We run mobility training for blind people and build our own field equipment, so we'd like you to design a guide cane: a walking stick on a small wheeled body that carries a lidar, finds the way on a stored map and leads the person there. It should feel like using a stick. The user picks the destination with a card, hears short prompts, and can always stop it by standing still. We need three a year, and I'd like each to cost us under €2,500 in parts and shop time, not counting the lidar.

It has to carry the 16-channel lidar we already own: 103.3 mm across, 71.7 mm high, 0.83 kg, 9 to 18 V, with a 1/4-20 thread in the middle of its base and two locating holes 88.9 mm apart. Keep the whole thing under 6.5 kg and 550 mm wide, for shop aisles. Hands sit 800 to 900 mm above the floor, and users must be able to set that without tools. It should turn up to 50 degrees either way, with a steady sideways cue of at least 5 N at the hand. Count on 30 W average and 1.3 hours per charge.

People walk at up to 1.2 m/s and lean on the stick with up to 50 N. It must hold against that lean, and stop before the wheels reach a step down. Now and then it will drop off a 150 mm kerb; reckon 425 N on each wheel. It runs on pavements, including tactile paving with 5 mm bars, on dry days only. Our attendant needs a stop button, and if the main battery cuts out it should brake, not roll on.

**Design reasoning**

**What the brief turns into**

- Mass: my budget is 4.9 kg, but adding up the pieces comes nearer to 5.7 kg, so I size for 5.7. The kerb load, 2 × 425 = 850 N, is then about 15 times the cane's weight. Everything on the deck must survive that.
- Lean: with the body 8° nose up and the stick 24.5° off the deck's normal, the stick stands 32.5° from vertical. A 50 N lean pushes forward with 50 × sin 32.5° = 27 N. With the hand at 800 mm and the stick at its longest, this grows to 35 N.
- Three a year at €2,500 rules out tooling. I use stock profile, sheet, bar and powder prints, and buy whatever is sold ready-made.

**1. The user pushes; the cane steers and brakes**

Drive motors would tug at the hand, add mass and need a fast way to sense that the user has stopped. With free wheels, standing still stops the cane unless the user leans on it; then the controller must sense the stop and brake, which has to be tested. The hand is the third support. A caster would add mass and catch in paving joints. The price is that the cane can't stand alone.

**2. Steer at the stick's foot, not with the brakes**

Braking one wheel turns the body only while it is pushed, and slows the user each time. One servo between body and stick turns the body at any speed and gives a cue at the hand.

- Need: with the body 8° nose up, the worst lever is 568 mm, at an 800 mm hand and the longest stick. 5 N × 0.568 m = 2.8 N m.
- Supply: a 12 V bus servo rated at 3 N m steady and 10 N m peak.
- Range: 60° each way in software. A 4 mm dowel in an arc slot stops it at 65°.

The servo carries torque only. A 10 mm steel shaft runs in two 6000 bearings set 30 mm apart, and a slotted coupling takes its cross pin. A 10 N m tilting moment puts 10 / 0.030 = 333 N on each bearing, which is light for this size.

**3. Large soft wheels on stub axles**

To climb a 5 mm bar, a 230 mm wheel needs √(5 × 225) / 110 = 0.30 of its load as push; a 150 mm wheel needs 0.38. I buy 230 × 44 mm pneumatic pram wheels. At 380 mm track, the axle ends are 462 mm apart.

Each axle turns in a 6001 and a 608, 46.5 mm apart centre to centre. At the kerb:

- The 6001 takes 425 × 144.5 / 46.5 = 1.32 kN.
- The weakest section is the 3 mm pin hole in the 12 mm axle, 78 mm inboard of the tyre's middle: 425 × 78 = 33,150 N mm over about 97 mm³ gives 340 MPa. That decides for 7075, which yields near 500 MPa.

**4. Drum brakes that a hobby servo can work**

Each wheel must hold 35 N × 0.115 m / 2 = 2.0 N m. A disc gets no help from its own rotation; a drum's leading shoe does, so a cheap servo can do the job. The drum has a 91 mm bore. Two lined shoes are spread by a steel cam running in a bronze bush, so the servo takes no side load. A 1 N m servo at a third of its stall torque would give an estimated 2.2 N m per wheel. Under a lean that's too little: the tyres' full grip takes 69 × 0.115 / 2 = 4.0 N m. So I buy 1.8 N m servos in the same standard case, for 2.2 × 1.8 = 4.0 N m, still to be tested.

The floor sensor under the front rail looks 62° forward from the deck's normal. With the body 8° nose up it meets the floor about 330 mm ahead of the axle; with the body level, only 225 mm. Each wheel needs its own, set higher and looking farther ahead; how far has to be tested under full lean.

**5. A stick that sets by hand**

The stick pivots in a clevis and is clamped by a lever with a 63 mm handle. The bolt's head sits in a groove, so one hand is enough. Toes on the socket stop it at 22° and 50°. This alone moves the middle of the handle from 604 to 902 mm at the same body pitch. Three holes 25 mm apart lengthen the stick by up to 50 mm, with a hex key.

Braked tyres carrying about 98 N at a grip of 0.7 push back with 69 N, 154 mm below the bolt: about 10.6 N m. I estimate that the clamp holds 13 N m, but only 10.4 at the loosest fit, where it may slip under hard braking. The joint needs toothed faces, and a clevis that lets them part when the lever is slackened, though height then sets in steps.

**6. A frame made of slots, and a deck made of holes**

Two 3 mm side plates tie the cross member to the uprights and double as brake back plates. A welded frame would be lighter in joints but fixed for good; in 20 mm slotted profile, brackets can still move. The deck is 150 × 235 mm sheet with 3.2 mm holes every 5 mm. The electronics stay open for access, which dry-day use allows.

**7. Power that fails into braking**

30 W × 1.3 h = 39 Wh. A 3.6 Ah pack would give 40 Wh and leave nothing for ageing. To last at 80% capacity it takes 39 / 0.8 / 11.1 = 4.4 Ah, so I buy a three-cell pack of 11.1 V × 4.4 Ah, which suits the lidar directly. A power bank feeds controller and brake servos if the pack or its 10 A fuse drops out. The stop button cuts the steering supply, and the controller then applies the brakes. Sockets differ by voltage, so no lead fits a socket of another voltage.

The main switch cuts the pack only. If it cut the power bank too, switching off would release the brakes; with the bank left on, the controller can apply them, once the bank is strong enough to start both. For storage the bank has its own switch beside the main one. The controller must hold the brakes until it has checked the bank under load, so that nobody sets off without the reserve; this isn't in the model yet.

With brake servos of 3 A each, the pack's peak would be 10.8 A, too much for the 10 A fuse. I limit the steering servo to half its 4.4 A, which leaves about 5 N m and brings the peak down to 8.6 A. The brake servos' 6 V converter gives 8 A, for their 6 A.

Seven leads from below pass one grommet in the deck. One USB lead crosses the steering joint in a slack loop, clipped on the deck, to a hub on the stick. Card reader and audio plug in there.

**Making, for three a year**

- Sawn and drilled 6063 profile: cross member, rails, uprights.
- Laser-cut 5052, bent where needed: side plates, deck, stays, brackets, rest arm. Bend radius equals sheet thickness.
- Milled 6061: axle blocks, steering housing, clevis, socket. Each pair of bearing seats is cut in one set-up, so both open the same way.
- Turned: 7075 axles, 42CrMo4 steering shaft and cams, 6061 drums, hubs, coupling and collar, brass pivots and ferrule.
- Sawn tube: 7075 for the two slim stick tubes, 6061 for the upper.
- Powder-printed PA12: shoes, cradle, tray, holder, grip and small mounts. No supports, so undercuts are free.
- Etched FR4: control, power and amplifier boards.
- Bought: wheels, bearings, servos, encoders, linings, clamping lever, computer, batteries, stick electronics, fasteners.

**Assembly and service**

1. Build each side plate with axle block, encoder reader, cam, brake servo and upright.
2. Join the sides with cross member and rails; slot nuts go in first.
3. Push in the axles with their 6001s; add shoes, drums and encoder rings.
4. Build the steering spindle, push it into its housing, add clevis and socket; bolt on housing, then servo.
5. Add the front units, then the loaded deck, tray, boards and battery.
6. Fit the wheels, then the finished stick; sweep the steering to check the cable loop.

The battery lifts over a 6 mm lip and slides out backwards. With a wheel and its loose drive pin off, six screws free its drum.

**Check against the brief**

- Lidar interface: met, with a 104 mm seat for 103.3 mm, pins 88.9 mm apart and a 1/4-20 screw 6.7 mm deep. The pack's 11.1 V lies within 9 to 18 V, but three cells reach 9 V at 3 V each, so it must cut off above that.
- Mass under 6.5 kg: met at an estimated 5.7 kg; weigh the first one.
- Width under 550 mm: met, 462 mm.
- Hand at 800 to 900 mm without tools: met, 604 to 902 mm with the body 8° nose up. The top is close to the stop, but a lower nose raises the hand further.
- Turn of 50°: met, 60°.
- Cue of 5 N: missed in some poses. It is at least 5.3 N with the body 8° nose up, but about 4.5 N with the body level, an 800 mm hand and the longest stick. The steering servo needs 5 × 0.67 = 3.4 N m steady.
- 1.3 hours at 30 W: met, 4.4 × 11.1 / 30 = 1.63 hours when new and 1.3 hours at 80% capacity.
- Holding a 50 N lean: to be tested, 4.0 against 2.0 N m; 1 N m servos would give only 2.2. Braking against it at 1.2 m/s makes 35 × 1.2 = 42 W of heat; whether the PA12 shoes bear that must be worked out.
- Stopping from 1.2 m/s before a step: missed until the floor sensor looks farther ahead and each wheel has its own. At a step met at 45°, the left wheel may be only 225 − 206 = 19 mm from the edge when the one sensor sees it. I estimate 190 mm with nobody leaning on the stick, 85 mm of it before the brakes bite. Under a full lean, with an 800 mm hand and the longest stick, the tyres carry 56 + 36 = 92 N and grip with 64 N. The 64 − 35 = 29 N of braking left takes 0.5 × 5.7 × 1.2² / 29 = 0.142 m, so 227 mm in all, more than the 225 mm seen with a level body. With 1 N m servos only 3 N would be left, and it would take over a metre.
- Kerb drop: to be tested. The axle's nominal 340 MPa is below yield, but the notch at its pin hole must still be worked out for repeated drops; the moulded wheel, axle blocks and frame need a drop test.
- Tactile paving: to be tested for feel; about 0.30 × 56 = 17 N of push, or 29 N under a full lean.
- Stop button: provided, to be tested.
- Braking on battery failure, or with the main switch off: missed. The power bank gives 15 W, enough for the 14 W that hold the brakes, but both servos starting together draw up to 2 × 3 × 6 / 0.9 = 40 W.
- Map guidance, card choice and prompts: not shown. The devices are in the model; their software has to be written and tested.
- Cost: not costed; parts and shop time must be priced against €2,500 before release. Bought wheels, stock profile, hobby servos and tool-free processes serve it.

Weak spots: a cane let go past its balance falls on its front box and lidar, because the rest arm is only a skid; it must become a prop that catches the cane. The power bank must grow to start both brakes, or the control board must store the energy for it.

To the buyer: the model that follows doesn't have the stronger steering servo, the stronger reserve for the brakes, the farther-looking floor sensors for both wheels, the toothed pitch joint or the prop. Nobody should walk with a cane until the last four are made.

design.py (build123d, millimetres) builds the pieces and their assembly, and ends with product, the parts list, where each made piece names the folder of its shop programs. Its other words: bodies: what moves as one, the first standing still; joins: how the copies of a body hold; joints: a tree, each at 0 in the pose drawn; stops: copies that meet at the end of a range; followers: pushed along until they touch; rolls: how it runs on the floor; springs: their two ends; cables: drawn only; order: each copy with the way it comes from, and how far; show: about six seconds of the product at work; stands: false if it is held, hung or bolted down; along: threaded on before the wire is fixed; yearly: how many are made in a year; spec: the ratings, loads, sizes and flows of such a product; drives: what moves each axis. Part 1 of 4:

FILE: design.py
"""Wheeled guide cane: a walking stick whose tip steers a braked two-wheel body that carries a lidar."""
import math

from build123d import *


# ---- Skeleton. Chassis sizes run from the axle's middle: x forward, y left, z normal to the deck.
WHEEL_R, TYRE_W, TRACK = 115, 44, 380
NOSE_UP = 8  # the body's pitch at this hand height
STEER_X, PIVOT_Z = -50, 46  # steering axis and pitch bolt
STEER_RANGE, STEER_STOP = 60, 65  # software limit and hard stop
LEAN = 24.5  # stick from the deck's normal

# ---- Screws and fits
CLEAR = {2: 2.2, 2.5: 2.7, 3: 3.4, 4: 4.5, 5: 5.5, 6: 6.6}
PITCH = {2: 0.4, 2.5: 0.45, 3: 0.5, 4: 0.7, 5: 0.8, 6: 1, 8: 1.25}
SOCKET_HEAD = {2: (3.8, 1.5), 2.5: (4.5, 2), 3: (5.5, 2.5), 4: (7, 3), 6: (10, 5), 6.35: (9.5, 4.76)}  # head, key
BUTTON_KEY = {3: 2, 4: 2.5, 5: 3}
LEAD_IN = 0.4
INSERT_D, INSERT_L = 4, 6  # M3 heat-set insert
PIN_D, CROSS_PIN_L = 3, 18  # spring pins
DOWEL_D, DOWEL_SEAT, DOWEL_LOOSE, DRIVE_PIN_L = 4, 3.97, 4.1, 24  # dowel pins, pressed in aluminium or loose
SLIP = 0.02  # comes off a shaft that is pushed in by hand
SHIM_T, RAIL_WASHER_T = 0.8, 1  # plain M4 washer; large M5 washer, which bridges the slot's lips
# Screws on the axles, drums, cams, coupling and collar are set with thread locker.

# ---- Frame: 20 mm profile with 5 mm slots and M5 cores
PROFILE, SLOT_W, SLOT_LIP, SLOT_ROOM, SLOT_DEEP, CORE_D, CORE_TAP = 20, 5, 1.8, 11.4, 6.3, 4.2, 18
THIN, THICK, HEAVY = 1.9, 3.04, 4.76  # sheet gauges; each is bent at a radius of its thickness
KNEE = 2 * THIN
SIDE_Y = 80  # outer face of the side plates
SIDE_IN = SIDE_Y - THICK
POST_X, POST_Y, POST_FOOT = 70, SIDE_Y + PROFILE / 2, -45
FRONT = POST_X + PROFILE / 2
DECK_Z = 130  # underside
DECK_TOP = DECK_Z + THIN
UPPER_Z, LOWER_Z = DECK_Z - PROFILE / 2, 8
MEMBER_X = -23  # cross member
PLATE_TIE_Z = -22  # second screw between plate and upright
RAIL_DOWEL, RAIL_DOWEL_SEAT, RAIL_DOWEL_Z = (SLOT_W, 12), SLOT_W - 0.03, LOWER_Z - 8.5  # clocks lower rail and upright by their slots
DECK_X0, DECK_X1, DECK_Y0, DECK_Y1 = -55, 95, -135, 100
GRID, GRID_HOLE = 5, 3.2
DECK_BREAK, HOLE_BREAK = 0.3, 0.2  # the deck's rim and holes are broken on both faces
STAY_X, STAY_W, STAY_SCREWS, STAY_REACH = -10, 12, (55, 65), 10
BRACKET_DROP, BRACKET_SCREW_Z, BRACKET_REACH = 42, 98, 15
DECK_SCREWS = [(POST_X, -70), (POST_X, 65)]
GROMMET_AT, GROMMET_HOLE, GROMMET_BORE = (-42, -44), 16, 13

# ---- Wheels; y is the distance from the centre plane
RIM_R, FLANGE_R, RIM_W, HUB_WALL, RIM_WALL = 68, 75, 29, 2, 3
WELL_R, WELL_FLOOR, WELL_W = 59, 8, RIM_W / 2  # drop centre: a bead sinks into it while its far side is levered over the flange
BOSS_D, BOSS_IN, BOSS_OUT = 24, 20, 24
DRIVE_BOSS_D, DRIVE_BOSS_L, BOSS_RING_D = 30, 8, 40
WINDOW_R, WINDOW_CUT, WINDOW_DEEP = 62, 36, 14
RIB_PITCH, RIB_GROOVE = 4.5, 1.2
TYRE_WALL, TUBE_WALL = 3, 1
HUB_WASHER_D, HUB_WASHER_T = 28, 3
AXLE_D, AXLE_SEAT_D, AXLE_BAR_D, AXLE_TAIL_D = 8, 12, 14.287, 10.5  # M8 ends
WASHER_T = 1.6
AXLE_Y0, AXLE_Y1, AXLE_TAPER_END, THREAD_RELIEF = 22, 231, 82, (6.2, 2)
WHEEL_Y = TRACK / 2
AXLE_SHOULDER = WHEEL_Y + BOSS_OUT + HUB_WASHER_T  # the nut's steel washer seats here, so the nut crushes no plastic
DRIVE_PIN_Y = WHEEL_Y - BOSS_IN + 2.5
WHEEL_BEARING, WHEEL_BEARING_Y = (12, 28, 8), 88  # 6001 on k5 in H7, located both ways
TAIL_BEARING, TAIL_SEAT, TAIL_BEARING_Y = (8, 22, 7), 21.99, 42  # 608, lightly pressed into the block; the axle slips into it
WHEEL_CLIP_OUT, WHEEL_CLIP_IN = (29.4, 1.3, 1.2), (7.6, 0.9, 0.8)  # DIN 472 and 471: groove, its width, ring
WHEEL_BEARING_END, TAIL_BEARING_END = WHEEL_BEARING_Y + WHEEL_BEARING[2], TAIL_BEARING_Y + TAIL_BEARING[2]
BLOCK_Y, BLOCK_HALF, BLOCK_BACK, BLOCK_FRONT = 40, 18, -12.8, 33  # axle block
WAIST_R, WAIST_Y0, WAIST_Y1 = 13.5, 46, 70
KEY_W, KEY_H, KEY_END = SLOT_W - 0.1, 1.9, 68  # two keys pass the wheel's moment to the cross member's slots
BARREL_D, BARREL_END, BARREL_BORE, BARREL_LIP_D = 32, 99.5, 23, 18
BLOCK_SCREWS = [(19, -12), (19, 12)]
READER_X, READER_SPAN, READER_FACE, RING_GAP = 27.7, 28, 10.7, 0.5  # magnetic encoder
READER_SCREWS = [(READER_X, -READER_SPAN / 2), (READER_X, READER_SPAN / 2)]

# ---- Drum brakes
DRUM_D, DRUM_BORE, DRUM_Y0, DRUM_Y1, DRUM_WEB, DRUM_EDGE_R = 96, 91, 81, 106, 2, 3
DRUM_PCD, DRUM_SCREWS = 42, 6
DRUM_HUB_D, DRUM_NOSE_D, DRUM_FLANGE_D, DRUM_FLANGE_T, DRUM_HUB_END, DRUM_PIN_Y = 20, 16, 50, 4, 118, 112
CAM_Z, CAM_W, CAM_L, CAM_T, CAM_OFFSET = 31, 10, 18, 10, 0.25  # the offset swings both shoes alike
CAM_BITE, CAM_TURN = 14, 20  # where new linings meet the drum, and where they are fully pressed
CAM_BUSH, CAM_FLANGE, CAM_BUSH_SEAT = (8, 12, 12), (16, 2), 12.03  # flanged sintered bush, and its reamed seat in the servo spacer
CAM_Y, CAM_END, CAM_PIN_Y = SIDE_Y + CAM_FLANGE[1], 65.4, 68.3
DRIVER_H, DRIVER_FLOOR = 8, 2
SHOE_R, SHOE_W, SHOE_RIM, SHOE_WEB, SHOE_EAR, SHOE_Y = 42.5, 8, 5.5, 5, 2, 87.5
LINING_T, LINING_ARC = 2.5, 100
SHOE_PIVOT, PIVOT_D, PIVOT_COLLAR = (9, -33), 6, 10
SPRING_EYE, SPRING_D = (19, 19.2), 4.5
SERVO_EAR_X, SERVO_EAR_Y = (-34.85, 14.65), (-5, 5)  # standard servo, 49.5 x 10
SERVO_EARS = [(x, y) for x in SERVO_EAR_X for y in SERVO_EAR_Y]
SERVO_NOSE, SERVO_L = 10.1, 40.4
SERVO_EAR_T, SERVO_GAP, SERVO_COLLAR, HORN_TOP, HORN_D, HORN_PCD = 2.5, 29.5, 6.5, 16.6, 20, 14
SERVO_Y = SIDE_IN - SERVO_GAP - SERVO_EAR_T

# ---- Steering; z from the axle
STEER_BEARING = (10, 26, 8)  # 6000 in H7; the top one is pressed on k5, the lower one slips on
STEER_CLIP_OUT, STEER_CLIP_IN = (27.2, 1.3, 1.2), (9.6, 1.1, 1)
TOP_BEARING_Z, LOW_BEARING_Z = 8, -22
HOUSING_Z0, HOUSING_Z1, HOUSING_BACK, HOUSING_HALF, HOUSING_LID_D = -25, 21, -18, 16.5, 20
HOUSING_FACE = MEMBER_X - PROFILE / 2 - STEER_X
EAR_T, EAR_HALF, EAR_SCREW_Y = 6.5, 28, 22
EAR_DOWEL_L, EAR_DOWEL_OUT = 10, 3.5  # two dowels set the steering axis on the centre plane
STOP_R, STOP_PIN, STOP_SLOT, STOP_DEEP = 13.5, (DOWEL_D, 16), 4.2, 3.5
STOP_PIN_Z = HOUSING_Z1 - STOP_DEEP + 0.5
SHAFT_Z0, SHAFT_COLLAR_D, SHAFT_TOP_D = -32.5, 14, 12
SHAFT_PIN_Z, SHAFT_PIN_SEAT = -28.5, 3.98
CLEVIS_Z0, CLEVIS_FLOOR, CLEVIS_HALF, CLEVIS_GAP, CLEVIS_BACK, CLEVIS_FRONT, CLEVIS_R = 23, 35, 11, 12, -18, 12, 10
CLEVIS_PIN_Z, CLEVIS_PIN = 29, (4, 20)
MOTOR_TOP, MOTOR_SIZE, MOTOR_NOSE = -37, (58.5, 33.5, 44), 13.75  # bus servo
MOTOR_HOLES = [(x, z) for x in (4, 36) for z in (-14, -30)]
PIVOT_HOLE, BOLT_FLATS, BOLT_SEAT = 6.1, 10, 1.5  # the pitch bolt's head lies in a groove and can't turn
LEVER_L, LEVER_H, LEVER_HUB, LEVER_SEAT = 63, 31, (17.5, 28.5), (13.5, 6.5)  # flat M6 clamping lever; once tight, its handle is lifted and parked pointing back
MOTOR_HORN_D, MOTOR_HORN_T, MOTOR_PCD, MOTOR_BOLT_Y = 26, 2, 22, 28
COUPLING_D, COUPLING_H, COUPLING_SLOT, COUPLING_SINK = 30, 9.5, (DOWEL_D + 0.05, 5.5), (4.8, 3)  # slot and counterbores: width, depth

# ---- Stick; z runs along it from the pitch bolt, x is square to it, forward
TONGUE_W, TONGUE_END, TOES = CLEVIS_GAP - 0.04, 14, [(4, -13.5), (-14, -0.5)]  # fitted to the clevis with 0.07 of play at most
TONGUE_RELIEF = (15, 0.2)  # on both faces, so that the ears grip the tongue's rim, which stays dry: diameter, depth
SOCKET_BACK, SOCKET_FRONT, SOCKET_W, SOCKET_TOP, SOCKET_FLOOR, SOCKET_BORE = -16, 10, 20, 58, 18, 14.4
PINCH_AT, SLIT_W, SLIT_SAW_D, SLIT_SAW_AT = (-11.5, 50), 1.5, 40, (-23, 24)  # the slit runs the whole length of the bore
LOWER_TUBE = (14.287, 2, SOCKET_FLOOR, 330)  # diameter, wall, from, to
MIDDLE_TUBE = (15.875, 0.7, 198, 500)
UPPER_TUBE = (19.05, 1.4, 414, 836)
TUBE_PIN_Z, INDEX_HOLE, INDEX_PITCH, INDEX_STEPS = 223, 4.1, 25, 3  # the stick's length is set in steps
COLLAR_D, COLLAR_Z0, COLLAR_Z1, COLLAR_GROOVES, COLLAR_SET_Z = 24, 404, 428, (12, 17, 22), 5
WRAP_END, JOINT_TAPE_W = 675, 7
FERRULE_D, FERRULE_L = 21.5, 13
GRIP_SPIGOT = 30
GRIP_EDGE_R, GRIP_RIM = 1, 2
GRIP_ROWS = [(-80, 32, 9, 10), (-65, 38, 10.5, 12), (-40, 42, 11.5, 13), (-15, 41, 11.5, 13.5), (5, 40, 11, 13), (22, 42, 10, 11.5), (36, 46, 9, 10)]  # x, height, half width, half height
HOLDER_Z, HOLDER_H, HOLDER_BACK, HOLDER_WALL = 705, 92, -11.3, 2.5
SLEEVE_Z0, SLEEVE_Z1, SLEEVE_HALF, SLEEVE_END, SLEEVE_SCREW_Y = 35, 70, 13, 36, 17
READER_SIZE, READER_Y, CAP_H = (12, 74, 96), 4.3, 14
READER_X0 = HOLDER_BACK - HOLDER_WALL - 0.3 - READER_SIZE[0]
READER_WINDOW = (10, 17)  # passes the lead's USB plug
CAP_SCREW = (-20, 0)
CAP_ROOM = 0.6  # over the card reader, so that the cap seats on the holder
CARRIER_Z, CARRIER_L, CARRIER_TOP, CARRIER_TIES, CARRIER_REACH = 466, 122, 15, (31, 105), 2
SPEAKER_SIZE, SPEAKER_Z = (84, 44, 17), 553
AMP_SIZE, AMP_AT, AMP_HOLES = (38, 46), (22, -16.5, 490), [(15, -19), (15, 19)]
AMP_PLUGS = {"supply": ("XH2", -12, 0, 90), "audio": ("PH3", 4, -18, 0), "speaker": ("PH2", 3, 18, 0)}  # each lead fits its own socket only
ADAPTER_AT = (21, 9, 500)
USB_HUB_SIZE, USB_HUB_Z = (24, 15.875, 70), 290
HUB_LANE = 5.5
HUB_PORTS = [(HUB_LANE, -1), (-HUB_LANE, -1), (-HUB_LANE, 1)]  # x, and foot or top; its own lead takes the fourth place
TIE_W, TIE_T = 4.8, 1.3

# ---- On the deck
LIDAR_X, LIDAR_D, LIDAR_H, LIDAR_BASE, LIDAR_WINDOW, LIDAR_PINS = 45, 103.3, 71.7, 22, 37, 88.9
CRADLE_H, CRADLE_BORE, TAB_D, TAB_H, TAB_ARC, CRADLE_NOTCH, CRADLE_SEAT = 47, 104, 115, 58, 45, 29, 6
CRADLE_FEET = [(0, -45), (0, 45), (-45, 0)]
CRADLE_HOLE = (4.5, -80, 22)  # in its wall: diameter, angle, height
CRADLE_WINDOW_D, CRADLE_WINDOW_R = 26, 30  # in its top, under the lidar
LIDAR_Z = DECK_TOP + CRADLE_H
ACCESS_D = 13  # for the lidar's screw
BOARD_T, BOARD_HOLE, BOARD_CORNER = 1.6, 3.2, 2
COMPUTER_AT, COMPUTER_SIZE = (16, -83.5), (92, 57, 25)
COMPUTER_FEET = [(45, -100), (45, -65), (5, -65)]  # the fourth screw also holds the right stay
COMPUTER_PORTS = [(-74, 8), (-74, 17)]  # USB, on the rear face: y, height
NETWORK_PORT, INLET_PORT = (-92, 8.5), (-92, 19.5)  # RJ45, and the USB-C power inlet
CONTROL_AT, CONTROL_SIZE, CONTROL_Z = (6, -83), (112, 56), DECK_TOP + 30
REAR_POSTS, FRONT_POSTS = [(-45, -105), (-45, -60)], [(30, -105), (30, -60)]
# JST: pins, pitch, the socket's depth and height. Only VH carries the pack's voltage, only XH3 6 V, and PH signals only
CONNECTORS = {"PH2": (2, 2, 4.5, 6), "PH3": (3, 2, 4.5, 6), "XH2": (2, 2.5, 5.75, 7), "XH3": (3, 2.5, 5.75, 7), "XH4": (4, 2.5, 5.75, 7), "VH2": (2, 3.96, 8.5, 11), "VH3": (3, 3.96, 8.5, 11)}
PLUG_PROUD, SOCKET_WALL, SOCKET_BASE, POWER_PIN_HOLE = 2.8, 0.8, 1.8, 1.7
CONTROL_PLUGS = {"supply": ("VH2", -16, -75, 0), "steering": ("VH3", -34, -61, 0), "right brake": ("XH3", -20.5, -60, 0), "left brake": ("XH3", -9, -60, 0),  # kind, x, y, angle
                 "right encoder": ("XH4", 3.5, -60, 0), "left encoder": ("XH4", 17.5, -60, 0), "floor": ("XH4", 42.5, -60, 0), "serial": ("PH3", 55, -60, 0), "reserve": ("XH2", 20, -105, 0)}
STOP_AT, STOP_BODY, STOP_STEM, STOP_TRAVEL, STOP_PINS = (-35, -74), (8.5, 8.5, 8.2), 3.3, 2.5, (2.5, 5)  # latching push switch; its pins' pitch and rows
KNOB_D, KNOB_Z = 16, 19
POWER_AT, POWER_SIZE, POWER_Z = (65, 91), (66, 58), DECK_TOP + 8
POWER_POSTS = [(x, y) for x in (40, 90) for y in (70, 95)]
POWER_PLUGS = {"battery": ("VH2", 39, 82.5, 90), "control": ("VH2", 52, 67.5, 0), "lidar": ("VH3", 39, 107, 90), "bank": ("XH2", 52, 114, 0), "computer": ("XH4", 65, 114, 0)}
IMU_AT, IMU_SIZE, IMU_FEET = (-34, -8), (34, 48, 22), [(-35, -25), (-35, 10)]
CLIP_POST, CLIP_BORE, CLIP_T, CLIP_W, CLIP_REACH = (-35, 20), 4, 1, 8, 9  # strain relief
SWITCHES, SWITCH_HOLE = [(-35, 85), (-30, 60)], 12.2  # main switch, and the power bank's for storage
SWITCH_TABS, SWITCH_POLE, SWITCH_DEEP = (-9.5, 0), 5.25, 28
TAPE_T, TAPE_Y, TAPE_W, EDGE_TAPE_X = 0.3, -99, 22, 46

# ---- Under the deck
BOX_X, BOX_Z, BOX_SIZE, LID_T, LID_SCREWS = 96, 89, (78, 84, 28), 4, (64, 70)
BOX_FEET = [(-20, 0), (20, 0)]
BOX_BOLT_Y, BOX_BRACKET_T = 18, 4.5
BATTERY_SIZE, BATTERY_AT, BATTERY_LEAN, TRAY_WALL = (72, 30, 82), (-15, -126.3, 24), 14, 2
TRAY_SCREWS, TRAY_HANGER, TRAY_LIP = [(-40, -120), (-10, -120)], 6, 6
BATTERY_PLUG_X, BATTERY_PLUG_H = -25, 24
FUSE_AT, FUSE_LEAN, FUSE_SIZE = (-64, -133, 152), 35, (26, 14, 54)
CONNECTOR_AT, CONNECTOR_WAY, CONNECTOR_L, SLEEVE_L = (-90, -133, 216), (10, 5, 6), 22, 46
BANK_SIZE, BANK_Y, BANK_Z = (14, 60, 90), -82, 15
BANK_PAD, BANK_GAP = (2.5, 20, 60), 2  # hook-and-loop tape, which the strap presses shut
BANK_X = FRONT + BANK_GAP + BANK_SIZE[0] / 2
STRAP_W, STRAP_T, STRAP_BOW, STRAP_ENDS, STRAP_SCREW_Z, STRAP_SEAT = 12, 3, 4, (-61, 68), 53, 15.2
SENSOR_Y, SENSOR_W, SENSOR_T, SENSOR_DROP, SENSOR_FOOT = -16, 30, 4.5, 40, 26
SENSOR_SIZE, SENSOR_AT, SENSOR_SPAN, SENSOR_AIM = (18, 24, 6), (-20, 0, -35), 18, 62
ARM_Y, ARM_W, ARM_HEAD, ARM_SCREW_Y, ARM_BEND_Z, ARM_ANGLE, ARM_L = 63, 14, 34, 10, -3, 30, 67
TIP_SIZE = (20, 19, 9)

X, Y, Z = Vector(1, 0, 0), Vector(0, 1, 0), Vector(0, 0, 1)
UP = (Align.CENTER, Align.CENTER, Align.MIN)
DOWN = (Align.CENTER, Align.CENTER, Align.MAX)
CUT = Mode.SUBTRACT


# ================================================================ features that many pieces share
def block(x0, x1, y0, y1, z0, z1, mode=Mode.ADD):
    with Locations((x0, y0, z0)):
        Box(x1 - x0, y1 - y0, z1 - z0, align=Align.MIN, mode=mode)


def rod(d, start, way, length, mode=Mode.ADD):
    with Locations(Plane(origin=start, z_dir=way)):
        Cylinder(d / 2, length, align=UP, mode=mode)


def hole(d, start, way, length):
    rod(d, start, way, length, CUT)


def mouth(d, start, way):
    """The lead-in chamfer of a bore."""
    with Locations(Plane(origin=start, z_dir=way)):
        Cone(d / 2 + LEAD_IN, d / 2, LEAD_IN, align=UP, mode=CUT)


def half_section(points):
    """The (radius, z) outline of a turned piece."""
    with BuildSketch(Plane.XZ) as section:
        with BuildLine():
            Polyline(*points, close=True)
        make_face()
    return section.sketch


def sector(r0, r1, a0, a1, plane=Plane.XY):
    with BuildSketch(plane) as ring:
        with BuildLine():
            outer, inner = CenterArc((0, 0), r1, a0, a1 - a0), CenterArc((0, 0), r0, a0, a1 - a0)
            Line(outer @ 0, inner @ 0)
            Line(outer @ 1, inner @ 1)
        make_face()
    return ring.sketch


def ring(bore, outside):
    with BuildSketch() as face:
        Circle(outside / 2)
        Circle(bore / 2, mode=CUT)
    return face.sketch


def polar(r, angle):
    return r * math.cos(math.radians(angle)), r * math.sin(math.radians(angle))


def flange_plane(t, angle=90):
    """Sheet that lies on z = 0 bends up at x = 0; this is the outer face of its flange, with x running on from the bend."""
    x, z = polar(2 * t, angle - 90)
    along = polar(1, angle)
    return Plane(origin=(x, 0, 2 * t + z), x_dir=(along[0], 0, along[1]), z_dir=(-along[1], 0, along[0]))


def bend(t, y0, y1, angle=90):
    with BuildSketch(Plane.YZ) as edge:
        with Locations((y0, 0)):
            Rectangle(y1 - y0, t, align=Align.MIN)
    return Solid.revolve(edge.sketch.face(), angle, Axis((0, 0, 2 * t), (0, -1, 0)))


def wire(d, points):
    """A stiff lead through these points."""
    path = Edge.make_spline([Vector(p) for p in points])
    return Solid.sweep(Face(Wire.make_circle(d / 2, Plane(origin=path @ 0, z_dir=path % 0))), Wire([path]))


# ================================================================ frame
def profile_section(cells=1):
    """Slotted profile, 20 wide and 20 x cells high."""
    centres = [(0, PROFILE * (k - (cells - 1) / 2)) for k in range(cells)]
    face = PROFILE / 2
    half = [(SLOT_W / 2, face), (SLOT_W / 2, face - SLOT_LIP), (SLOT_ROOM / 2, face - SLOT_LIP), (SLOT_ROOM / 2, face - 3.2), (SLOT_W / 2 + 0.1, face - SLOT_DEEP)]
    slots = [(c, a) for c in centres for a in (90, 270)] + [(centres[-1], 0), (centres[0], 180)]
    with BuildSketch() as section:
        RectangleRounded(PROFILE, PROFILE * cells, 1.5)
        with Locations(*[Location(c, a) for c, a in slots]):
            Polygon(*half[::-1], *[(-u, v) for u, v in half], align=None, mode=CUT)
        with Locations(*centres):
            Circle(CORE_D / 2, mode=CUT)
        if cells > 1:
            Polygon((8.2, -2.6), (8.2, 2.6), (6.3, 2.6), (2.6, 6.3), (-2.6, 6.3), (-6.3, 2.6), (-8.2, 2.6), (-8.2, -2.6), (-6.3, -2.6), (-2.6, -6.3), (2.6, -6.3), (6.3, -2.6), align=None, mode=CUT)
    return section.sketch


def tapped_profile(half_length, cores):
    with BuildPart() as rail:
        extrude(profile_section(len(cores)), amount=half_length, dir=Z, both=True)
        for y in cores:
            for end in (-1, 1):
                hole(5, (0, y, end * half_length), (0, 0, -end), CORE_TAP)
    return rail.part


MEMBER_CORES = (-PROFILE / 2, PROFILE / 2)


def make_cross_member():
    with BuildPart() as member:
        add(tapped_profile(SIDE_IN, MEMBER_CORES))
        for z in (-EAR_SCREW_Y, EAR_SCREW_Y):
            hole(DOWEL_LOOSE, (-PROFILE / 2, 0, z), X, EAR_DOWEL_OUT + 1)
    return member.part


def make_lower_rail():
    return tapped_profile(SIDE_IN, (0,))


def make_upper_rail():
    return tapped_profile(SIDE_Y, (0,))


def make_upright():
    with BuildPart() as post:
        extrude(profile_section(), amount=DECK_Z - POST_FOOT, dir=Z)
        for z in (LOWER_Z, UPPER_Z):
            hole(CLEAR[5], (0, -PROFILE / 2, z - POST_FOOT), Y, PROFILE)
    return post.part


PLATE_TAPS = ([(-x, CAM_Z + y) for x, y in SERVO_EARS] + [(s * SHOE_PIVOT[0], SHOE_PIVOT[1]) for s in (-1, 1)] + [(STAY_X, z) for z in STAY_SCREWS])
PLATE_SEATS = [(CAM_BUSH[1], (0, CAM_Z)), (RAIL_DOWEL_SEAT, (POST_X, RAIL_DOWEL_Z))]  # reamed


def make_side_plate():
    """Joins cross member and upright, and is the brake's back plate; y is up."""
    with BuildPart() as plate:
        with BuildSketch() as outline:
            Polygon((0, PLATE_TIE_Z - 9), (FRONT, PLATE_TIE_Z - 9), (FRONT, LOWER_Z + 12), (44, CAM_Z + 13), (0, CAM_Z + 13), align=None)
            with Locations((STAY_X, 0)):
                Rectangle(STAY_W + 2, STAY_SCREWS[1] + 6, align=(Align.CENTER, Align.MIN))
            Circle(DRUM_D / 2)
            fillet(outline.vertices(), 2)
            Circle(BARREL_D / 2 + 0.1, mode=CUT)
            with Locations((44, -2)):
                RectangleRounded(26, 38, 8, mode=CUT)
            for d, spots in [(3, PLATE_TAPS), (CLEAR[4], BLOCK_SCREWS + [(POST_X, PLATE_TIE_Z)]), (CLEAR[5], [(MEMBER_X, z) for z in MEMBER_CORES] + [(POST_X, LOWER_Z)])] + [(d, [at]) for d, at in PLATE_SEATS]:
                with Locations(*spots):
                    Circle(d / 2, mode=CUT)
        extrude(amount=THICK)
    return plate.part


DECK_OPENINGS = [((LIDAR_X, 0), ACCESS_D), *[(place, SWITCH_HOLE) for place in SWITCHES], (GROMMET_AT, GROMMET_HOLE)]
DECK_GRID = [(x, y) for x in range(DECK_X0 + GRID, DECK_X1, GRID) for y in range(DECK_Y0 + GRID, DECK_Y1, GRID)
             if all(math.dist((x, y), at) > d / 2 + GRID_HOLE + 0.5 for at, d in DECK_OPENINGS)]


def make_deck():
    with BuildSketch() as outline:
        with Locations((DECK_X0, DECK_Y0)):
            RectangleRounded(DECK_X1 - DECK_X0, DECK_Y1 - DECK_Y0, 2, align=Align.MIN)
    holes = [Wire.make_circle(d / 2, Plane(origin=at)) for at, d in DECK_OPENINGS + [(at, GRID_HOLE) for at in DECK_GRID]]
    with BuildPart() as deck:
        add(Solid.extrude(Face(outline.sketch.face().outer_wire(), holes), Z * THIN), clean=False)
    return deck.part


def make_deck_stay():
    """A perforated strip; x runs up to the deck."""
    foot = DECK_Z - KNEE - STAY_SCREWS[0]
    with BuildPart() as stay:
        with BuildSketch() as leg:
            Rectangle(foot + GRID, STAY_W, align=(Align.MAX, Align.CENTER))
            fillet(leg.vertices().group_by(Axis.X)[0], 3)
            with Locations(*[(k * GRID - foot, 0) for k in range(int(foot // GRID))]):
                Circle(GRID_HOLE / 2, mode=CUT)
        extrude(amount=THIN)
        add(bend(THIN, -STAY_W / 2, STAY_W / 2))
        with BuildSketch(flange_plane(THIN)) as tab:
            Rectangle(STAY_REACH + GRID - KNEE, STAY_W, align=(Align.MIN, Align.CENTER))
            fillet(tab.vertices().group_by(Axis.X)[-1], 3)
            with Locations((STAY_REACH - KNEE, 0)):
                Circle(CLEAR[3] / 2, mode=CUT)
        extrude(amount=THIN)
    return stay.part


def make_deck_bracket():
    """Carries the deck's overhang on the right upright; x runs up to the deck."""
    top = DECK_Z - KNEE
    with BuildPart() as bracket:
        with BuildSketch() as leg:
            Rectangle(BRACKET_DROP - KNEE, PROFILE, align=(Align.MAX, Align.CENTER))
            fillet(leg.vertices().group_by(Axis.X)[0], 2)
            for z, m in ((UPPER_Z, 5), (BRACKET_SCREW_Z, 4)):
                with Locations((z - top, 0)):
                    Circle(CLEAR[m] / 2, mode=CUT)
        extrude(amount=THIN)
        add(bend(THIN, -PROFILE / 2, PROFILE / 2))
        with BuildSketch(flange_plane(THIN)) as tab:
            Rectangle(BRACKET_REACH + 6 - KNEE, PROFILE, align=(Align.MIN, Align.CENTER))
            fillet(tab.vertices().group_by(Axis.X)[-1], 2)
            with Locations((BRACKET_REACH - KNEE, 0)):
                Circle(CLEAR[3] / 2, mode=CUT)
        extrude(amount=THIN)
    return bracket.part


def make_rest_arm():
    """A skid that meets the floor before the interface box when the stick is raised; it is no stand. x runs down it."""
    screws = ARM_BEND_Z - LOWER_Z
    with BuildPart() as arm:
        with BuildSketch() as head:
            Rectangle(-screws, ARM_W, align=(Align.MAX, Align.CENTER))
            with Locations((screws, 0)):
                RectangleRounded(14, ARM_HEAD, 3)
            with Locations((screws, -ARM_SCREW_Y), (screws, ARM_SCREW_Y)):
                Circle(CLEAR[4] / 2, mode=CUT)
        extrude(amount=HEAVY)
        add(bend(HEAVY, -ARM_W / 2, ARM_W / 2, ARM_ANGLE))
        with BuildSketch(flange_plane(HEAVY, ARM_ANGLE)) as leg:
            Rectangle(ARM_L, ARM_W, align=(Align.MIN, Align.CENTER))
            fillet(leg.vertices().group_by(Axis.X)[-1], 1.5)
        extrude(amount=HEAVY)
    return arm.part


def make_rest_tip():
    """The arm's end lies at the origin."""
    with BuildPart() as tip:
        with Locations((5 - TIP_SIZE[0] / 2, 0, HEAVY / 2)):
            Box(*TIP_SIZE)
        fillet(tip.edges(), 1.5)
        block(-TIP_SIZE[0], 0, -ARM_W / 2 - 0.15, ARM_W / 2 + 0.15, -0.15, HEAVY + 0.15, CUT)
    return tip.part


# ================================================================ wheels
def make_wheel_hub():
    """The bought wheel's moulded rim: three spokes, closed outside and hollow inside; z points outward from the tyre's middle."""
    edge, lip = RIM_W / 2, RIM_W / 2 + RIM_WALL
    dish = [(BOSS_D / 2 + 4, BOSS_OUT), (36, 19), (WINDOW_R, 11)]

    def windows(grow):
        with BuildSketch(Plane.XY.offset(-WINDOW_DEEP)) as three:
            with PolarLocations(WINDOW_R, 3):
                Circle(WINDOW_CUT + grow)
            Circle(WINDOW_R + grow, mode=Mode.INTERSECT)
            corners = [v for v in three.vertices() if abs(math.hypot(v.X, v.Y) - WINDOW_R - grow) < 0.01 and abs(v.Y) > 0.01]
            fillet(corners, 10 + grow)
        return three.sketch

    def well(grow, top):
        return half_section([(top, -WELL_W / 2 - grow), (top, WELL_W / 2 + grow), (WELL_R - grow, WELL_FLOOR / 2 + 0.7 * grow), (WELL_R - grow, -WELL_FLOOR / 2 - 0.7 * grow)])

    with BuildPart(mode=Mode.PRIVATE) as room:
        with BuildSketch(Plane.XZ):
            with BuildLine():
                ThreePointArc(*[(r, z - HUB_WALL) for r, z in dish])
                Polyline((WINDOW_R, 11 - HUB_WALL), (RIM_R - RIM_WALL, 11 - HUB_WALL), (RIM_R - RIM_WALL, -BOSS_IN), (BOSS_D / 2, -BOSS_IN), (BOSS_D / 2, BOSS_OUT - HUB_WALL), (dish[0][0], BOSS_OUT - HUB_WALL))
            make_face()
        revolve(axis=Axis.Z)
        extrude(windows(HUB_WALL), amount=50, dir=Z, mode=CUT)
    with BuildPart() as hub:
        with BuildSketch(Plane.XZ) as section:
            with BuildLine():
                ThreePointArc(*dish)
                Polyline(dish[-1], (RIM_R - RIM_WALL - 1, 11), (RIM_R - RIM_WALL + 0.5, lip), (FLANGE_R, lip), (FLANGE_R, edge), (RIM_R, edge), (RIM_R, -edge), (FLANGE_R, -edge), (FLANGE_R, -lip),
                         (RIM_R - RIM_WALL - 1, -lip), (RIM_R - RIM_WALL - 1, -WINDOW_DEEP), (BOSS_D / 2 + 1, -WINDOW_DEEP), (BOSS_D / 2 + 1, -BOSS_IN), (0, -BOSS_IN), (0, BOSS_OUT), dish[0])
            make_face()
            fillet([v for v in section.vertices() if abs(abs(v.Y) - lip) < 0.01 and v.X > RIM_R - RIM_WALL], 1.2)
        revolve(axis=Axis.Z)
        add(room.part, mode=CUT)
        extrude(windows(0), amount=50, dir=Z, mode=CUT)
        revolve(well(HUB_WALL + 0.5, RIM_R - 1), Axis.Z)
        revolve(well(0, RIM_R), Axis.Z, mode=CUT)
        rod(BOSS_RING_D, (0, 0, -BOSS_IN), Z, DRIVE_BOSS_L)
        extrude(Plane.XY.offset(-BOSS_IN) * ring(DRIVE_BOSS_D, BOSS_RING_D - 2 * HUB_WALL), amount=DRIVE_BOSS_L - HUB_WALL, dir=Z, mode=CUT)
        hole(AXLE_SEAT_D + 0.1, (0, 0, -BOSS_IN), Z, BOSS_IN + BOSS_OUT)
        mouth(AXLE_SEAT_D + 0.1, (0, 0, -BOSS_IN), Z)
        block(-DRIVE_PIN_L / 2 - 0.3, DRIVE_PIN_L / 2 + 0.3, -DOWEL_LOOSE / 2, DOWEL_LOOSE / 2, -BOSS_IN, DRIVE_PIN_Y - WHEEL_Y + DOWEL_D / 2, CUT)  # its ends keep the drive pin in
        hole(8, (WELL_R - 5, 0, 0), X, RIM_R - WELL_R + 5)  # valve
    return hub.part


def make_hub_washer():
    with BuildPart() as washer:
        Cylinder(HUB_WASHER_D / 2, HUB_WASHER_T, align=UP)
        chamfer(washer.edges().sort_by(Axis.Z)[-1], 0.8)
        hole(AXLE_SEAT_D + 0.3, (0, 0, 0), Z, HUB_WASHER_T)
    return washer.part


AXLE_HOLES = [(PIN_D, DRUM_PIN_Y), (DOWEL_LOOSE, DRIVE_PIN_Y)]


def make_axle():
    """z is the distance from the centre plane. It is trapped between its two bearings, and only the 6001's journal is a press fit."""
    tail, journal, seat, bar, r = (TAIL_BEARING[0] - SLIP) / 2, WHEEL_BEARING[0] / 2, (AXLE_SEAT_D - SLIP) / 2, AXLE_BAR_D / 2, AXLE_D / 2
    groove, width, _ = WHEEL_CLIP_IN
    relief, thread_end = THREAD_RELIEF[0] / 2, AXLE_SHOULDER + THREAD_RELIEF[1]
    with BuildPart() as axle:
        revolve(half_section([(0, AXLE_Y0), (tail - LEAD_IN, AXLE_Y0), (tail, AXLE_Y0 + LEAD_IN), (tail, TAIL_BEARING_Y - width), (groove / 2, TAIL_BEARING_Y - width), (groove / 2, TAIL_BEARING_Y),
                              (tail, TAIL_BEARING_Y), (tail, TAIL_BEARING_END), (AXLE_TAIL_D / 2, TAIL_BEARING_END), (bar, AXLE_TAPER_END), (bar, WHEEL_BEARING_Y), (journal, WHEEL_BEARING_Y),
                              (journal, WHEEL_BEARING_END), (seat, WHEEL_BEARING_END), (seat, AXLE_SHOULDER - LEAD_IN), (seat - LEAD_IN, AXLE_SHOULDER), (relief, AXLE_SHOULDER), (relief, thread_end),
                              (r, thread_end), (r, AXLE_Y1 - 0.8), (r - 0.8, AXLE_Y1), (0, AXLE_Y1)]), Axis.Z)
        for d, y in AXLE_HOLES:
            hole(d, (-bar, 0, y), X, AXLE_BAR_D)
    return axle.part


def block_outline():
    """With the stock for its keys."""
    with BuildSketch(Plane.XY.offset(BLOCK_Y)) as outline:
        with Locations((BLOCK_BACK - KEY_H, 0)):
            Rectangle(BLOCK_FRONT - BLOCK_BACK + KEY_H, 2 * BLOCK_HALF, align=(Align.MIN, Align.CENTER))
        fillet(outline.vertices().group_by(Axis.X)[-1], 3)
    return outline.sketch


def make_axle_block():
    """Both bearing seats open outward; z is the distance from the centre plane."""
    with BuildPart() as housing:
        extrude(block_outline(), amount=SIDE_IN - BLOCK_Y)
        block(BLOCK_BACK - KEY_H, BLOCK_BACK, -BLOCK_HALF, BLOCK_HALF, BLOCK_Y, SIDE_IN, CUT)
        with BuildSketch(Plane.XY.offset(WAIST_Y0)):
            Rectangle(2 * BLOCK_FRONT, 2 * BLOCK_HALF)
            Circle(WAIST_R, mode=CUT)
            Rectangle(BLOCK_FRONT, 2 * WAIST_R, align=(Align.MAX, Align.CENTER), mode=CUT)
        extrude(amount=WAIST_Y1 - WAIST_Y0, dir=Z, mode=CUT)
        for y in MEMBER_CORES:
            block(BLOCK_BACK - KEY_H, BLOCK_BACK, y - KEY_W / 2, y + KEY_W / 2, BLOCK_Y, KEY_END)
        rod(BARREL_D, (0, 0, SIDE_IN), Z, BARREL_END - SIDE_IN)
        chamfer(housing.edges().sort_by(Axis.Z)[-1], LEAD_IN)
        for d, floor in ((BARREL_LIP_D, BLOCK_Y), (TAIL_SEAT, TAIL_BEARING_Y), (BARREL_BORE, TAIL_BEARING_END), (WHEEL_BEARING[1], WHEEL_BEARING_Y)):
            hole(d, (0, 0, floor), Z, BARREL_END - floor)
        mouth(TAIL_SEAT, (0, 0, TAIL_BEARING_END), -Z)
        mouth(WHEEL_BEARING[1], (0, 0, BARREL_END), -Z)
        hole(WHEEL_CLIP_OUT[0], (0, 0, WHEEL_BEARING_END), Z, WHEEL_CLIP_OUT[1])
        for x, y in BLOCK_SCREWS:
            hole(4, (x, y, WAIST_Y1), Z, SIDE_IN - WAIST_Y1)
        for x, y in READER_SCREWS:
            hole(3, (x, y, BLOCK_Y), Z, WAIST_Y0 - BLOCK_Y)
    return housing.part


# ================================================================ brakes
DRUM_SPOTS = [polar(DRUM_PCD / 2, 30 + 360 / DRUM_SCREWS * k) for k in range(DRUM_SCREWS)]


def make_drum():
    r, bore, web = DRUM_D / 2, DRUM_BORE / 2, DRUM_Y1 - DRUM_WEB
    with BuildPart() as drum:
        revolve(half_section([(DRUM_HUB_D / 2, web), (bore, web), (bore, DRUM_Y0 + LEAD_IN), (bore + LEAD_IN, DRUM_Y0), (r, DRUM_Y0), (r, DRUM_Y1), (DRUM_HUB_D / 2, DRUM_Y1)]), Axis.Z)
        fillet(drum.edges().filter_by(GeomType.CIRCLE).group_by(Axis.Z)[-1].sort_by(SortBy.RADIUS)[-1], DRUM_EDGE_R)
        for x, y in DRUM_SPOTS:
            hole(CLEAR[3], (x, y, web), Z, DRUM_WEB)
    return drum.part


def make_drum_hub():
    """Its nose holds the 6001's inner ring against the axle's shoulder."""
    face, r, bore, nose = DRUM_Y1 - DRUM_WEB, DRUM_HUB_D / 2 - 0.02, AXLE_SEAT_D / 2, DRUM_NOSE_D / 2
    back = face - DRUM_FLANGE_T
    with BuildPart() as hub:
        revolve(half_section([(bore, WHEEL_BEARING_END), (nose, WHEEL_BEARING_END), (nose, back), (DRUM_FLANGE_D / 2, back), (DRUM_FLANGE_D / 2, face), (r, face), (r, DRUM_HUB_END - LEAD_IN),
                              (r - LEAD_IN, DRUM_HUB_END), (bore, DRUM_HUB_END)]), Axis.Z)
        hole(PIN_D, (-DRUM_HUB_D / 2, 0, DRUM_PIN_Y), X, DRUM_HUB_D)
        for x, y in DRUM_SPOTS:
            hole(3, (x, y, back), Z, DRUM_FLANGE_T)
    return hub.part


def make_shoe():
    """The front shoe as it lies on the side plate; turned over it is the rear one."""
    with BuildPart() as shoe:
        with BuildSketch():
            add(sector(SHOE_R - SHOE_RIM, SHOE_R, -72, 74))
            with Locations(SHOE_PIVOT):
                Circle(7)
            Polygon((CAM_W / 2, CAM_Z - 7), (CAM_W / 2 + 6, CAM_Z - 7), (CAM_W / 2 + 15, CAM_Z + 2), (CAM_W / 2 + 5, CAM_Z + 9), (CAM_W / 2, CAM_Z + 9), align=None)  # bears on the cam
        extrude(amount=SHOE_W / 2, both=True)
        extrude(sector(SHOE_R - 12, SHOE_R - 1, -66, 62), amount=SHOE_WEB / 2, dir=Z, both=True)
        with BuildSketch():
            Polygon((SPRING_EYE[0] - 3, SPRING_EYE[1] - 3), (34, SPRING_EYE[1] - 3), (20, CAM_Z), (SPRING_EYE[0] - 3, CAM_Z), align=None)
            with Locations(SPRING_EYE):
                Circle(1.1, mode=CUT)
        extrude(amount=SHOE_EAR / 2, both=True)
        hole(PIVOT_D + 0.2, (*SHOE_PIVOT, -SHOE_W / 2), Z, SHOE_W)
    return shoe.part


PIVOT_FOOT = SHOE_Y - SHOE_W / 2 - SIDE_Y
PIVOT_H = PIVOT_FOOT + SHOE_W + 0.3


def make_shoe_pivot():
    bore, r = GRID_HOLE / 2, PIVOT_D / 2
    with BuildPart() as pivot:
        revolve(half_section([(bore, 0), (PIVOT_COLLAR / 2, 0), (PIVOT_COLLAR / 2, PIVOT_FOOT), (r, PIVOT_FOOT), (r, PIVOT_H - 0.3), (r - 0.3, PIVOT_H), (bore, PIVOT_H)]), Axis.Z)
    return pivot.part


def cam_outline():
    with BuildSketch(Plane.XY.offset(CAM_Y)) as outline:
        with Locations((0, CAM_OFFSET)):
            SlotOverall(CAM_L, CAM_W, rotation=90)
    return outline.sketch


CAM_JOURNAL = CAM_BUSH[0] - 0.04


def make_brake_cam():
    """Cam and shaft in one; its bush takes the shoes' side load. z is the distance from the centre plane, y is up."""
    with BuildPart() as cam:
        extrude(cam_outline(), amount=CAM_T)
        rod(CAM_JOURNAL, (0, 0, CAM_END), Z, CAM_Y - CAM_END)
        chamfer(cam.edges().sort_by(Axis.Z)[0], LEAD_IN)
        hole(PIN_D, (0, -CAM_L / 2, CAM_PIN_Y), Y, CAM_L)
    return cam.part


CAM_HORN_SPOTS = [(-HORN_PCD / 2, 0), (HORN_PCD / 2, 0)]


def make_cam_driver():
    """Screwed to the servo's horn; its slot turns the camshaft's cross pin and passes no side load."""
    half = PIN_D / 2 + 0.1
    with BuildPart() as driver:
        Cylinder(HORN_D / 2, DRIVER_H, align=UP)
        hole(CAM_BUSH[0] + 1, (0, 0, DRIVER_FLOOR), Z, DRIVER_H)
        block(-HORN_D / 2, HORN_D / 2, -3.1, 3.1, DRIVER_FLOOR, DRIVER_H, CUT)  # room for the screws' heads
        block(-half, half, -HORN_D / 2, HORN_D / 2, CAM_PIN_Y - SERVO_Y - HORN_TOP - 2, DRIVER_H, CUT)
        for x, y in CAM_HORN_SPOTS:
            hole(GRID_HOLE, (x, y, 0), Z, DRIVER_FLOOR)
    return driver.part


def make_servo_spacer():
    """Stands the servo's ears off the side plate; its collar backs the camshaft's bush."""
    wide = 17
    with BuildPart() as spacer:
        with BuildSketch():
            with Locations(*[(x, 0) for x in SERVO_EAR_X]):
                SlotOverall(wide, 7, rotation=90)
        extrude(amount=SERVO_GAP)
        with BuildSketch(Plane.XY.offset(SERVO_GAP)):
            Circle(wide / 2 + 1)
            Rectangle(SERVO_EAR_X[1], wide - 2, align=(Align.MIN, Align.CENTER))
            Rectangle(-SERVO_EAR_X[0], 6, align=(Align.MAX, Align.CENTER))
        extrude(amount=SERVO_COLLAR, dir=-Z)
        hole(CAM_BUSH_SEAT, (0, 0, SERVO_GAP), -Z, SERVO_COLLAR)
        mouth(CAM_BUSH_SEAT, (0, 0, SERVO_GAP), -Z)
        for x, y in SERVO_EARS:
            hole(CLEAR[3], (x, y, 0), Z, SERVO_GAP)
    return spacer.part


# ================================================================ steering; z is the height over the axle
EAR_SCREWS = [(y, z) for y in (-EAR_SCREW_Y, EAR_SCREW_Y) for z in MEMBER_CORES]


def stop_slot():
    with BuildSketch(Plane.XY.offset(HOUSING_Z1)) as slot:
        SlotArc(Edge.make_circle(STOP_R, start_angle=180 - STEER_STOP, end_angle=180 + STEER_STOP), STOP_SLOT)
    return slot.sketch


def make_steering_housing():
    """Two 6000 bearings in one bore; the arc slot in its lid stops the steering."""
    bore = STEER_BEARING[1]
    with BuildPart() as housing:
        block(HOUSING_BACK, HOUSING_FACE, -HOUSING_HALF, HOUSING_HALF, HOUSING_Z0, HOUSING_Z1)
        block(HOUSING_FACE - EAR_T, HOUSING_FACE, -EAR_HALF, EAR_HALF, HOUSING_Z0, HOUSING_Z1)
        hole(HOUSING_LID_D, (0, 0, HOUSING_Z0), Z, HOUSING_Z1 - HOUSING_Z0)
        hole(bore, (0, 0, HOUSING_Z0), Z, TOP_BEARING_Z + STEER_BEARING[2] - HOUSING_Z0)
        mouth(bore, (0, 0, HOUSING_Z0), Z)
        hole(STEER_CLIP_OUT[0], (0, 0, LOW_BEARING_Z), -Z, STEER_CLIP_OUT[1])
        extrude(stop_slot(), amount=STOP_DEEP, dir=-Z, mode=CUT)
        for y, z in EAR_SCREWS:
            hole(CLEAR[4], (HOUSING_FACE, y, z), -X, EAR_T)
        for y in (-EAR_SCREW_Y, EAR_SCREW_Y):
            hole(DOWEL_SEAT, (HOUSING_FACE, y, 0), -X, EAR_T)
    return housing.part


BEARING_GAP = TOP_BEARING_Z - LOW_BEARING_Z - STEER_BEARING[2]
STEER_SPACER = (STEER_BEARING[1] - 0.1, STEER_BEARING[1] - 3, BEARING_GAP)  # between the outer rings: outside, bore, length
STEER_SLEEVE = (STEER_BEARING[0] + 2.5, STEER_BEARING[0] + 0.1, BEARING_GAP)  # between the inner rings


def bearing_spacer(outside, bore, length):
    with BuildPart() as spacer:
        Cylinder(outside / 2, length, align=UP)
        hole(bore, (0, 0, 0), Z, length)
    return spacer.part


def make_steering_spacer():
    return bearing_spacer(*STEER_SPACER)


def make_steering_sleeve():
    return bearing_spacer(*STEER_SLEEVE)


SHAFT_TOP = CLEVIS_FLOOR - 0.5

def make_steering_shaft():
    r, journal, collar, top = (STEER_BEARING[0] - SLIP) / 2, STEER_BEARING[0] / 2, SHAFT_COLLAR_D / 2, (SHAFT_TOP_D - SLIP) / 2
    groove, width, _ = STEER_CLIP_IN
    seat = TOP_BEARING_Z + STEER_BEARING[2]
    with BuildPart() as shaft:
        revolve(half_section([(0, SHAFT_Z0), (r - LEAD_IN, SHAFT_Z0), (r, SHAFT_Z0 + LEAD_IN), (r, LOW_BEARING_Z - width), (groove / 2, LOW_BEARING_Z - width), (groove / 2, LOW_BEARING_Z),
                              (r, LOW_BEARING_Z), (r, TOP_BEARING_Z), (journal, TOP_BEARING_Z), (journal, seat), (collar, seat), (collar, CLEVIS_Z0), (top, CLEVIS_Z0),
                              (top, SHAFT_TOP - LEAD_IN), (top - LEAD_IN, SHAFT_TOP), (0, SHAFT_TOP)]), Axis.Z)
        hole(SHAFT_PIN_SEAT, (-collar, 0, SHAFT_PIN_Z), X, SHAFT_COLLAR_D)
        hole(CLEVIS_PIN[0], (0, -collar, CLEVIS_PIN_Z), Y, SHAFT_COLLAR_D)
    return shaft.part


HORN_SPOTS = [polar(MOTOR_PCD / 2, side * angle) for side in (-1, 1) for angle in (45, 90, 135)]


def make_coupling():
    """Its slot takes the shaft's cross pin; its bore centres it on the shaft and on the boss of the servo's horn."""
    wide, deep = COUPLING_SLOT
    with BuildPart() as coupling:
        Cylinder(COUPLING_D / 2, COUPLING_H, align=UP)
        hole(STEER_BEARING[0], (0, 0, 0), Z, COUPLING_H)
        mouth(STEER_BEARING[0], (0, 0, COUPLING_H), -Z)
        block(-COUPLING_D / 2, COUPLING_D / 2, -wide / 2, wide / 2, COUPLING_H - deep, COUPLING_H, CUT)
        for x, y in HORN_SPOTS:
            hole(CLEAR[2.5], (x, y, 0), Z, COUPLING_H)
            hole(COUPLING_SINK[0], (x, y, COUPLING_H), -Z, COUPLING_SINK[1])
    return coupling.part


def clevis_outline():
    with BuildSketch(Plane.XZ) as outline:
        with BuildLine():
            crown = CenterArc((0, PIVOT_Z), CLEVIS_R, 12, 136)
            Polyline(crown @ 1, (CLEVIS_BACK, CLEVIS_FLOOR), (CLEVIS_BACK, CLEVIS_Z0), (CLEVIS_FRONT, CLEVIS_Z0), (CLEVIS_FRONT, CLEVIS_FLOOR), crown @ 0)
        make_face()
    return outline.sketch


BOLT_GROOVE = BOLT_FLATS + 0.1


def make_clevis():
    with BuildPart() as clevis:
        extrude(clevis_outline(), amount=CLEVIS_HALF, both=True)
        block(CLEVIS_BACK, CLEVIS_FRONT, -CLEVIS_GAP / 2, CLEVIS_GAP / 2, CLEVIS_FLOOR, PIVOT_Z + CLEVIS_R, CUT)
        hole(SHAFT_TOP_D, (0, 0, CLEVIS_Z0), Z, CLEVIS_FLOOR - CLEVIS_Z0)
        mouth(SHAFT_TOP_D, (0, 0, CLEVIS_Z0), Z)
        hole(DOWEL_SEAT, (-STOP_R, 0, CLEVIS_Z0), Z, CLEVIS_FLOOR - CLEVIS_Z0)
        hole(CLEVIS_PIN[0], (0, -CLEVIS_HALF, CLEVIS_PIN_Z), Y, 2 * CLEVIS_HALF)
        hole(PIVOT_HOLE, (0, -CLEVIS_HALF, PIVOT_Z), Y, 2 * CLEVIS_HALF)
        block(CLEVIS_BACK, CLEVIS_FRONT, -CLEVIS_HALF, BOLT_SEAT - CLEVIS_HALF, PIVOT_Z - BOLT_GROOVE / 2, PIVOT_Z + BOLT_GROOVE / 2, CUT)
    return clevis.part


MOTOR_KNEE_Z = -PROFILE - KNEE


def make_left_motor_bracket():
    """Hangs the steering servo under the cross member; x runs up, and y along the servo from the member's middle."""
    spots = [(MOTOR_TOP + z - MOTOR_KNEE_Z, STEER_X + x - MEMBER_X) for x, z in MOTOR_HOLES]
    low, high, back, front, half = spots[1][0] - 5, spots[0][0] + 5, spots[0][1] - 5, spots[-1][1] + 5, PROFILE / 2 - 1
    reach = MOTOR_BOLT_Y - MOTOR_SIZE[1] / 2 - KNEE
    with BuildPart() as bracket:
        with BuildSketch() as leg:
            Polygon((0, half), (-5, half), (high, front), (low, front), (low, back), (high, back), (-5, -half), (0, -half), align=None)
            fillet([v for v in leg.vertices() if v.X < -1], 2)
            with Locations(*spots):
                Circle(CLEAR[2.5] / 2, mode=CUT)
        extrude(amount=THIN, dir=Z)
        add(bend(THIN, -half, half))
        with BuildSketch(flange_plane(THIN)) as tab:
            Rectangle(reach + 7, 2 * half, align=(Align.MIN, Align.CENTER))
            fillet(tab.vertices().group_by(Axis.X)[-1], 2)
            with Locations((reach, 0)):
                Circle(CLEAR[4] / 2, mode=CUT)
        extrude(amount=THIN)
    return bracket.part


def make_right_motor_bracket():
    with BuildPart() as bracket:
        add(make_left_motor_bracket())
        mirror(about=Plane.XZ, mode=Mode.REPLACE)
    return bracket.part


# ================================================================ stick
def socket_outline():
    with BuildSketch(Plane.XZ) as outline:
        Polygon(TOES[0], (SOCKET_FRONT, -4), (SOCKET_FRONT, SOCKET_TOP), (SOCKET_BACK, SOCKET_TOP), (SOCKET_BACK, TONGUE_END), TOES[1], align=None)
    return outline.sketch


def make_socket():
    """The two toes of its tongue meet the clevis floor at the ends of the pitch range."""
    with BuildPart() as socket:
        extrude(socket_outline(), amount=SOCKET_W / 2, both=True)
        for y in (-SOCKET_W / 2, TONGUE_W / 2):
            block(SOCKET_BACK, SOCKET_FRONT, y, y + (SOCKET_W - TONGUE_W) / 2, -TONGUE_END, TONGUE_END, CUT)
        for side in (-1, 1):
            hole(TONGUE_RELIEF[0], (0, side * TONGUE_W / 2, 0), -side * Y, TONGUE_RELIEF[1])
        hole(PIVOT_HOLE, (0, -SOCKET_W / 2, 0), Y, SOCKET_W)
        hole(SOCKET_BORE, (0, 0, SOCKET_TOP), -Z, SOCKET_TOP - SOCKET_FLOOR)
        mouth(SOCKET_BORE, (0, 0, SOCKET_TOP), -Z)
        with BuildSketch(Plane.XZ):
            with Locations((SLIT_SAW_AT[0], SLIT_SAW_AT[1] + SLIT_SAW_D / 2)):
                SlotCenterToCenter(SLIT_SAW_D, SLIT_SAW_D, rotation=90)
        extrude(amount=SLIT_W / 2, both=True, mode=CUT)
        hole(CLEAR[4], (PINCH_AT[0], 0, PINCH_AT[1]), -Y, SOCKET_W / 2)
        hole(4, (PINCH_AT[0], 0, PINCH_AT[1]), Y, SOCKET_W / 2)
    return socket.part


INDEX_Z = [COLLAR_Z0 + COLLAR_SET_Z + k * INDEX_PITCH for k in range(INDEX_STEPS)]


def stick_tube(size, pinned=True, index_holes=()):
    d, wall, z0, z1 = size
    with BuildPart() as tube:
        Cylinder(d / 2, z1 - z0, align=UP)
        hole(d - 2 * wall, (0, 0, 0), Z, z1 - z0)
        if pinned:
            hole(PIN_D, (-d / 2, 0, TUBE_PIN_Z - z0), X, d)
        for z in index_holes:
            hole(INDEX_HOLE, (0, 0, z - z0), Y, d)
    return tube.part


def make_lower_tube():
    return stick_tube(LOWER_TUBE)


def make_middle_tube():
    return stick_tube(MIDDLE_TUBE, index_holes=INDEX_Z)


def make_upper_tube():
    return stick_tube(UPPER_TUBE, pinned=False)


COLLAR_SEAT = UPPER_TUBE[2] - COLLAR_Z0
COLLAR_BORES, COLLAR_GROOVE = (16, UPPER_TUBE[0] + 0.1), (1.3, 0.7)


def make_collar():
    """Glued on the upper tube; its set screw passes through one of the middle tube's holes and tightens on the far wall."""
    with BuildPart() as collar:
        Cylinder(COLLAR_D / 2, COLLAR_Z1 - COLLAR_Z0, align=UP)
        chamfer(collar.edges().filter_by(GeomType.CIRCLE), LEAD_IN)
        for z in COLLAR_GROOVES:
            extrude(Plane.XY.offset(z - COLLAR_GROOVE[0]) * ring(COLLAR_D - 2 * COLLAR_GROOVE[1], COLLAR_D + 2), amount=COLLAR_GROOVE[0], dir=Z, mode=CUT)
        hole(COLLAR_BORES[0], (0, 0, 0), Z, COLLAR_SEAT)
        hole(COLLAR_BORES[1], (0, 0, COLLAR_SEAT), Z, COLLAR_Z1 - COLLAR_Z0)
        hole(4, (0, 0, COLLAR_SET_Z), Y, COLLAR_D)
    return collar.part


def make_ferrule():
    with BuildPart() as ferrule:
        Cylinder(FERRULE_D / 2, FERRULE_L, align=UP)
        chamfer(ferrule.edges().filter_by(GeomType.CIRCLE), LEAD_IN)
        hole(COLLAR_BORES[1], (0, 0, 0), Z, FERRULE_L)
    return ferrule.part


def make_grip():
    """A T handle; the upper tube's end lies at the origin."""
    spigot = UPPER_TUBE[0] - 2 * UPPER_TUBE[1] - 0.3
    with BuildPart() as grip:
        for x, z, wide, high in GRIP_ROWS:
            with BuildSketch(Plane(origin=(x, 0, z), x_dir=Y, z_dir=X)):
                Ellipse(wide, high)
        loft()
        fillet([f.outer_wire().edge() for f in grip.faces().filter_by(GeomType.PLANE)], GRIP_EDGE_R)
        x, z, wide, high = GRIP_ROWS[-1]
        with BuildSketch(Plane(origin=(x, 0, z), x_dir=Y, z_dir=X)):
            Ellipse(wide - GRIP_RIM, high - GRIP_RIM)
        extrude(amount=-0.6, mode=CUT)  # a rim round its front face
        for z, x, long, wide in ((0, 0, FERRULE_D / 2, FERRULE_D / 2 - 0.01), (14, -1, 11.5, 9.6), (27, -3, 16, 9.2), (39, -4, 23, 9)):
            with BuildSketch(Plane.XY.offset(z)):
                with Locations((x, 0)):
                    Ellipse(long, wide)
        loft()
        with Locations((0, 0, -GRIP_SPIGOT)):
            Cylinder(spigot / 2, GRIP_SPIGOT, align=UP)
        chamfer(grip.edges().sort_by(Axis.Z)[0], 1)
    return grip.part


HOLDER_FRONT, HOLDER_LEFT = READER_X0 - 0.3 - 2, READER_Y + READER_SIZE[1] + 0.3
READER_LEAD_Y = 18
SLEEVE_SCREW_Z, SLEEVE_SEAT = (SLEEVE_Z0 + SLEEVE_Z1) / 2, 6.2
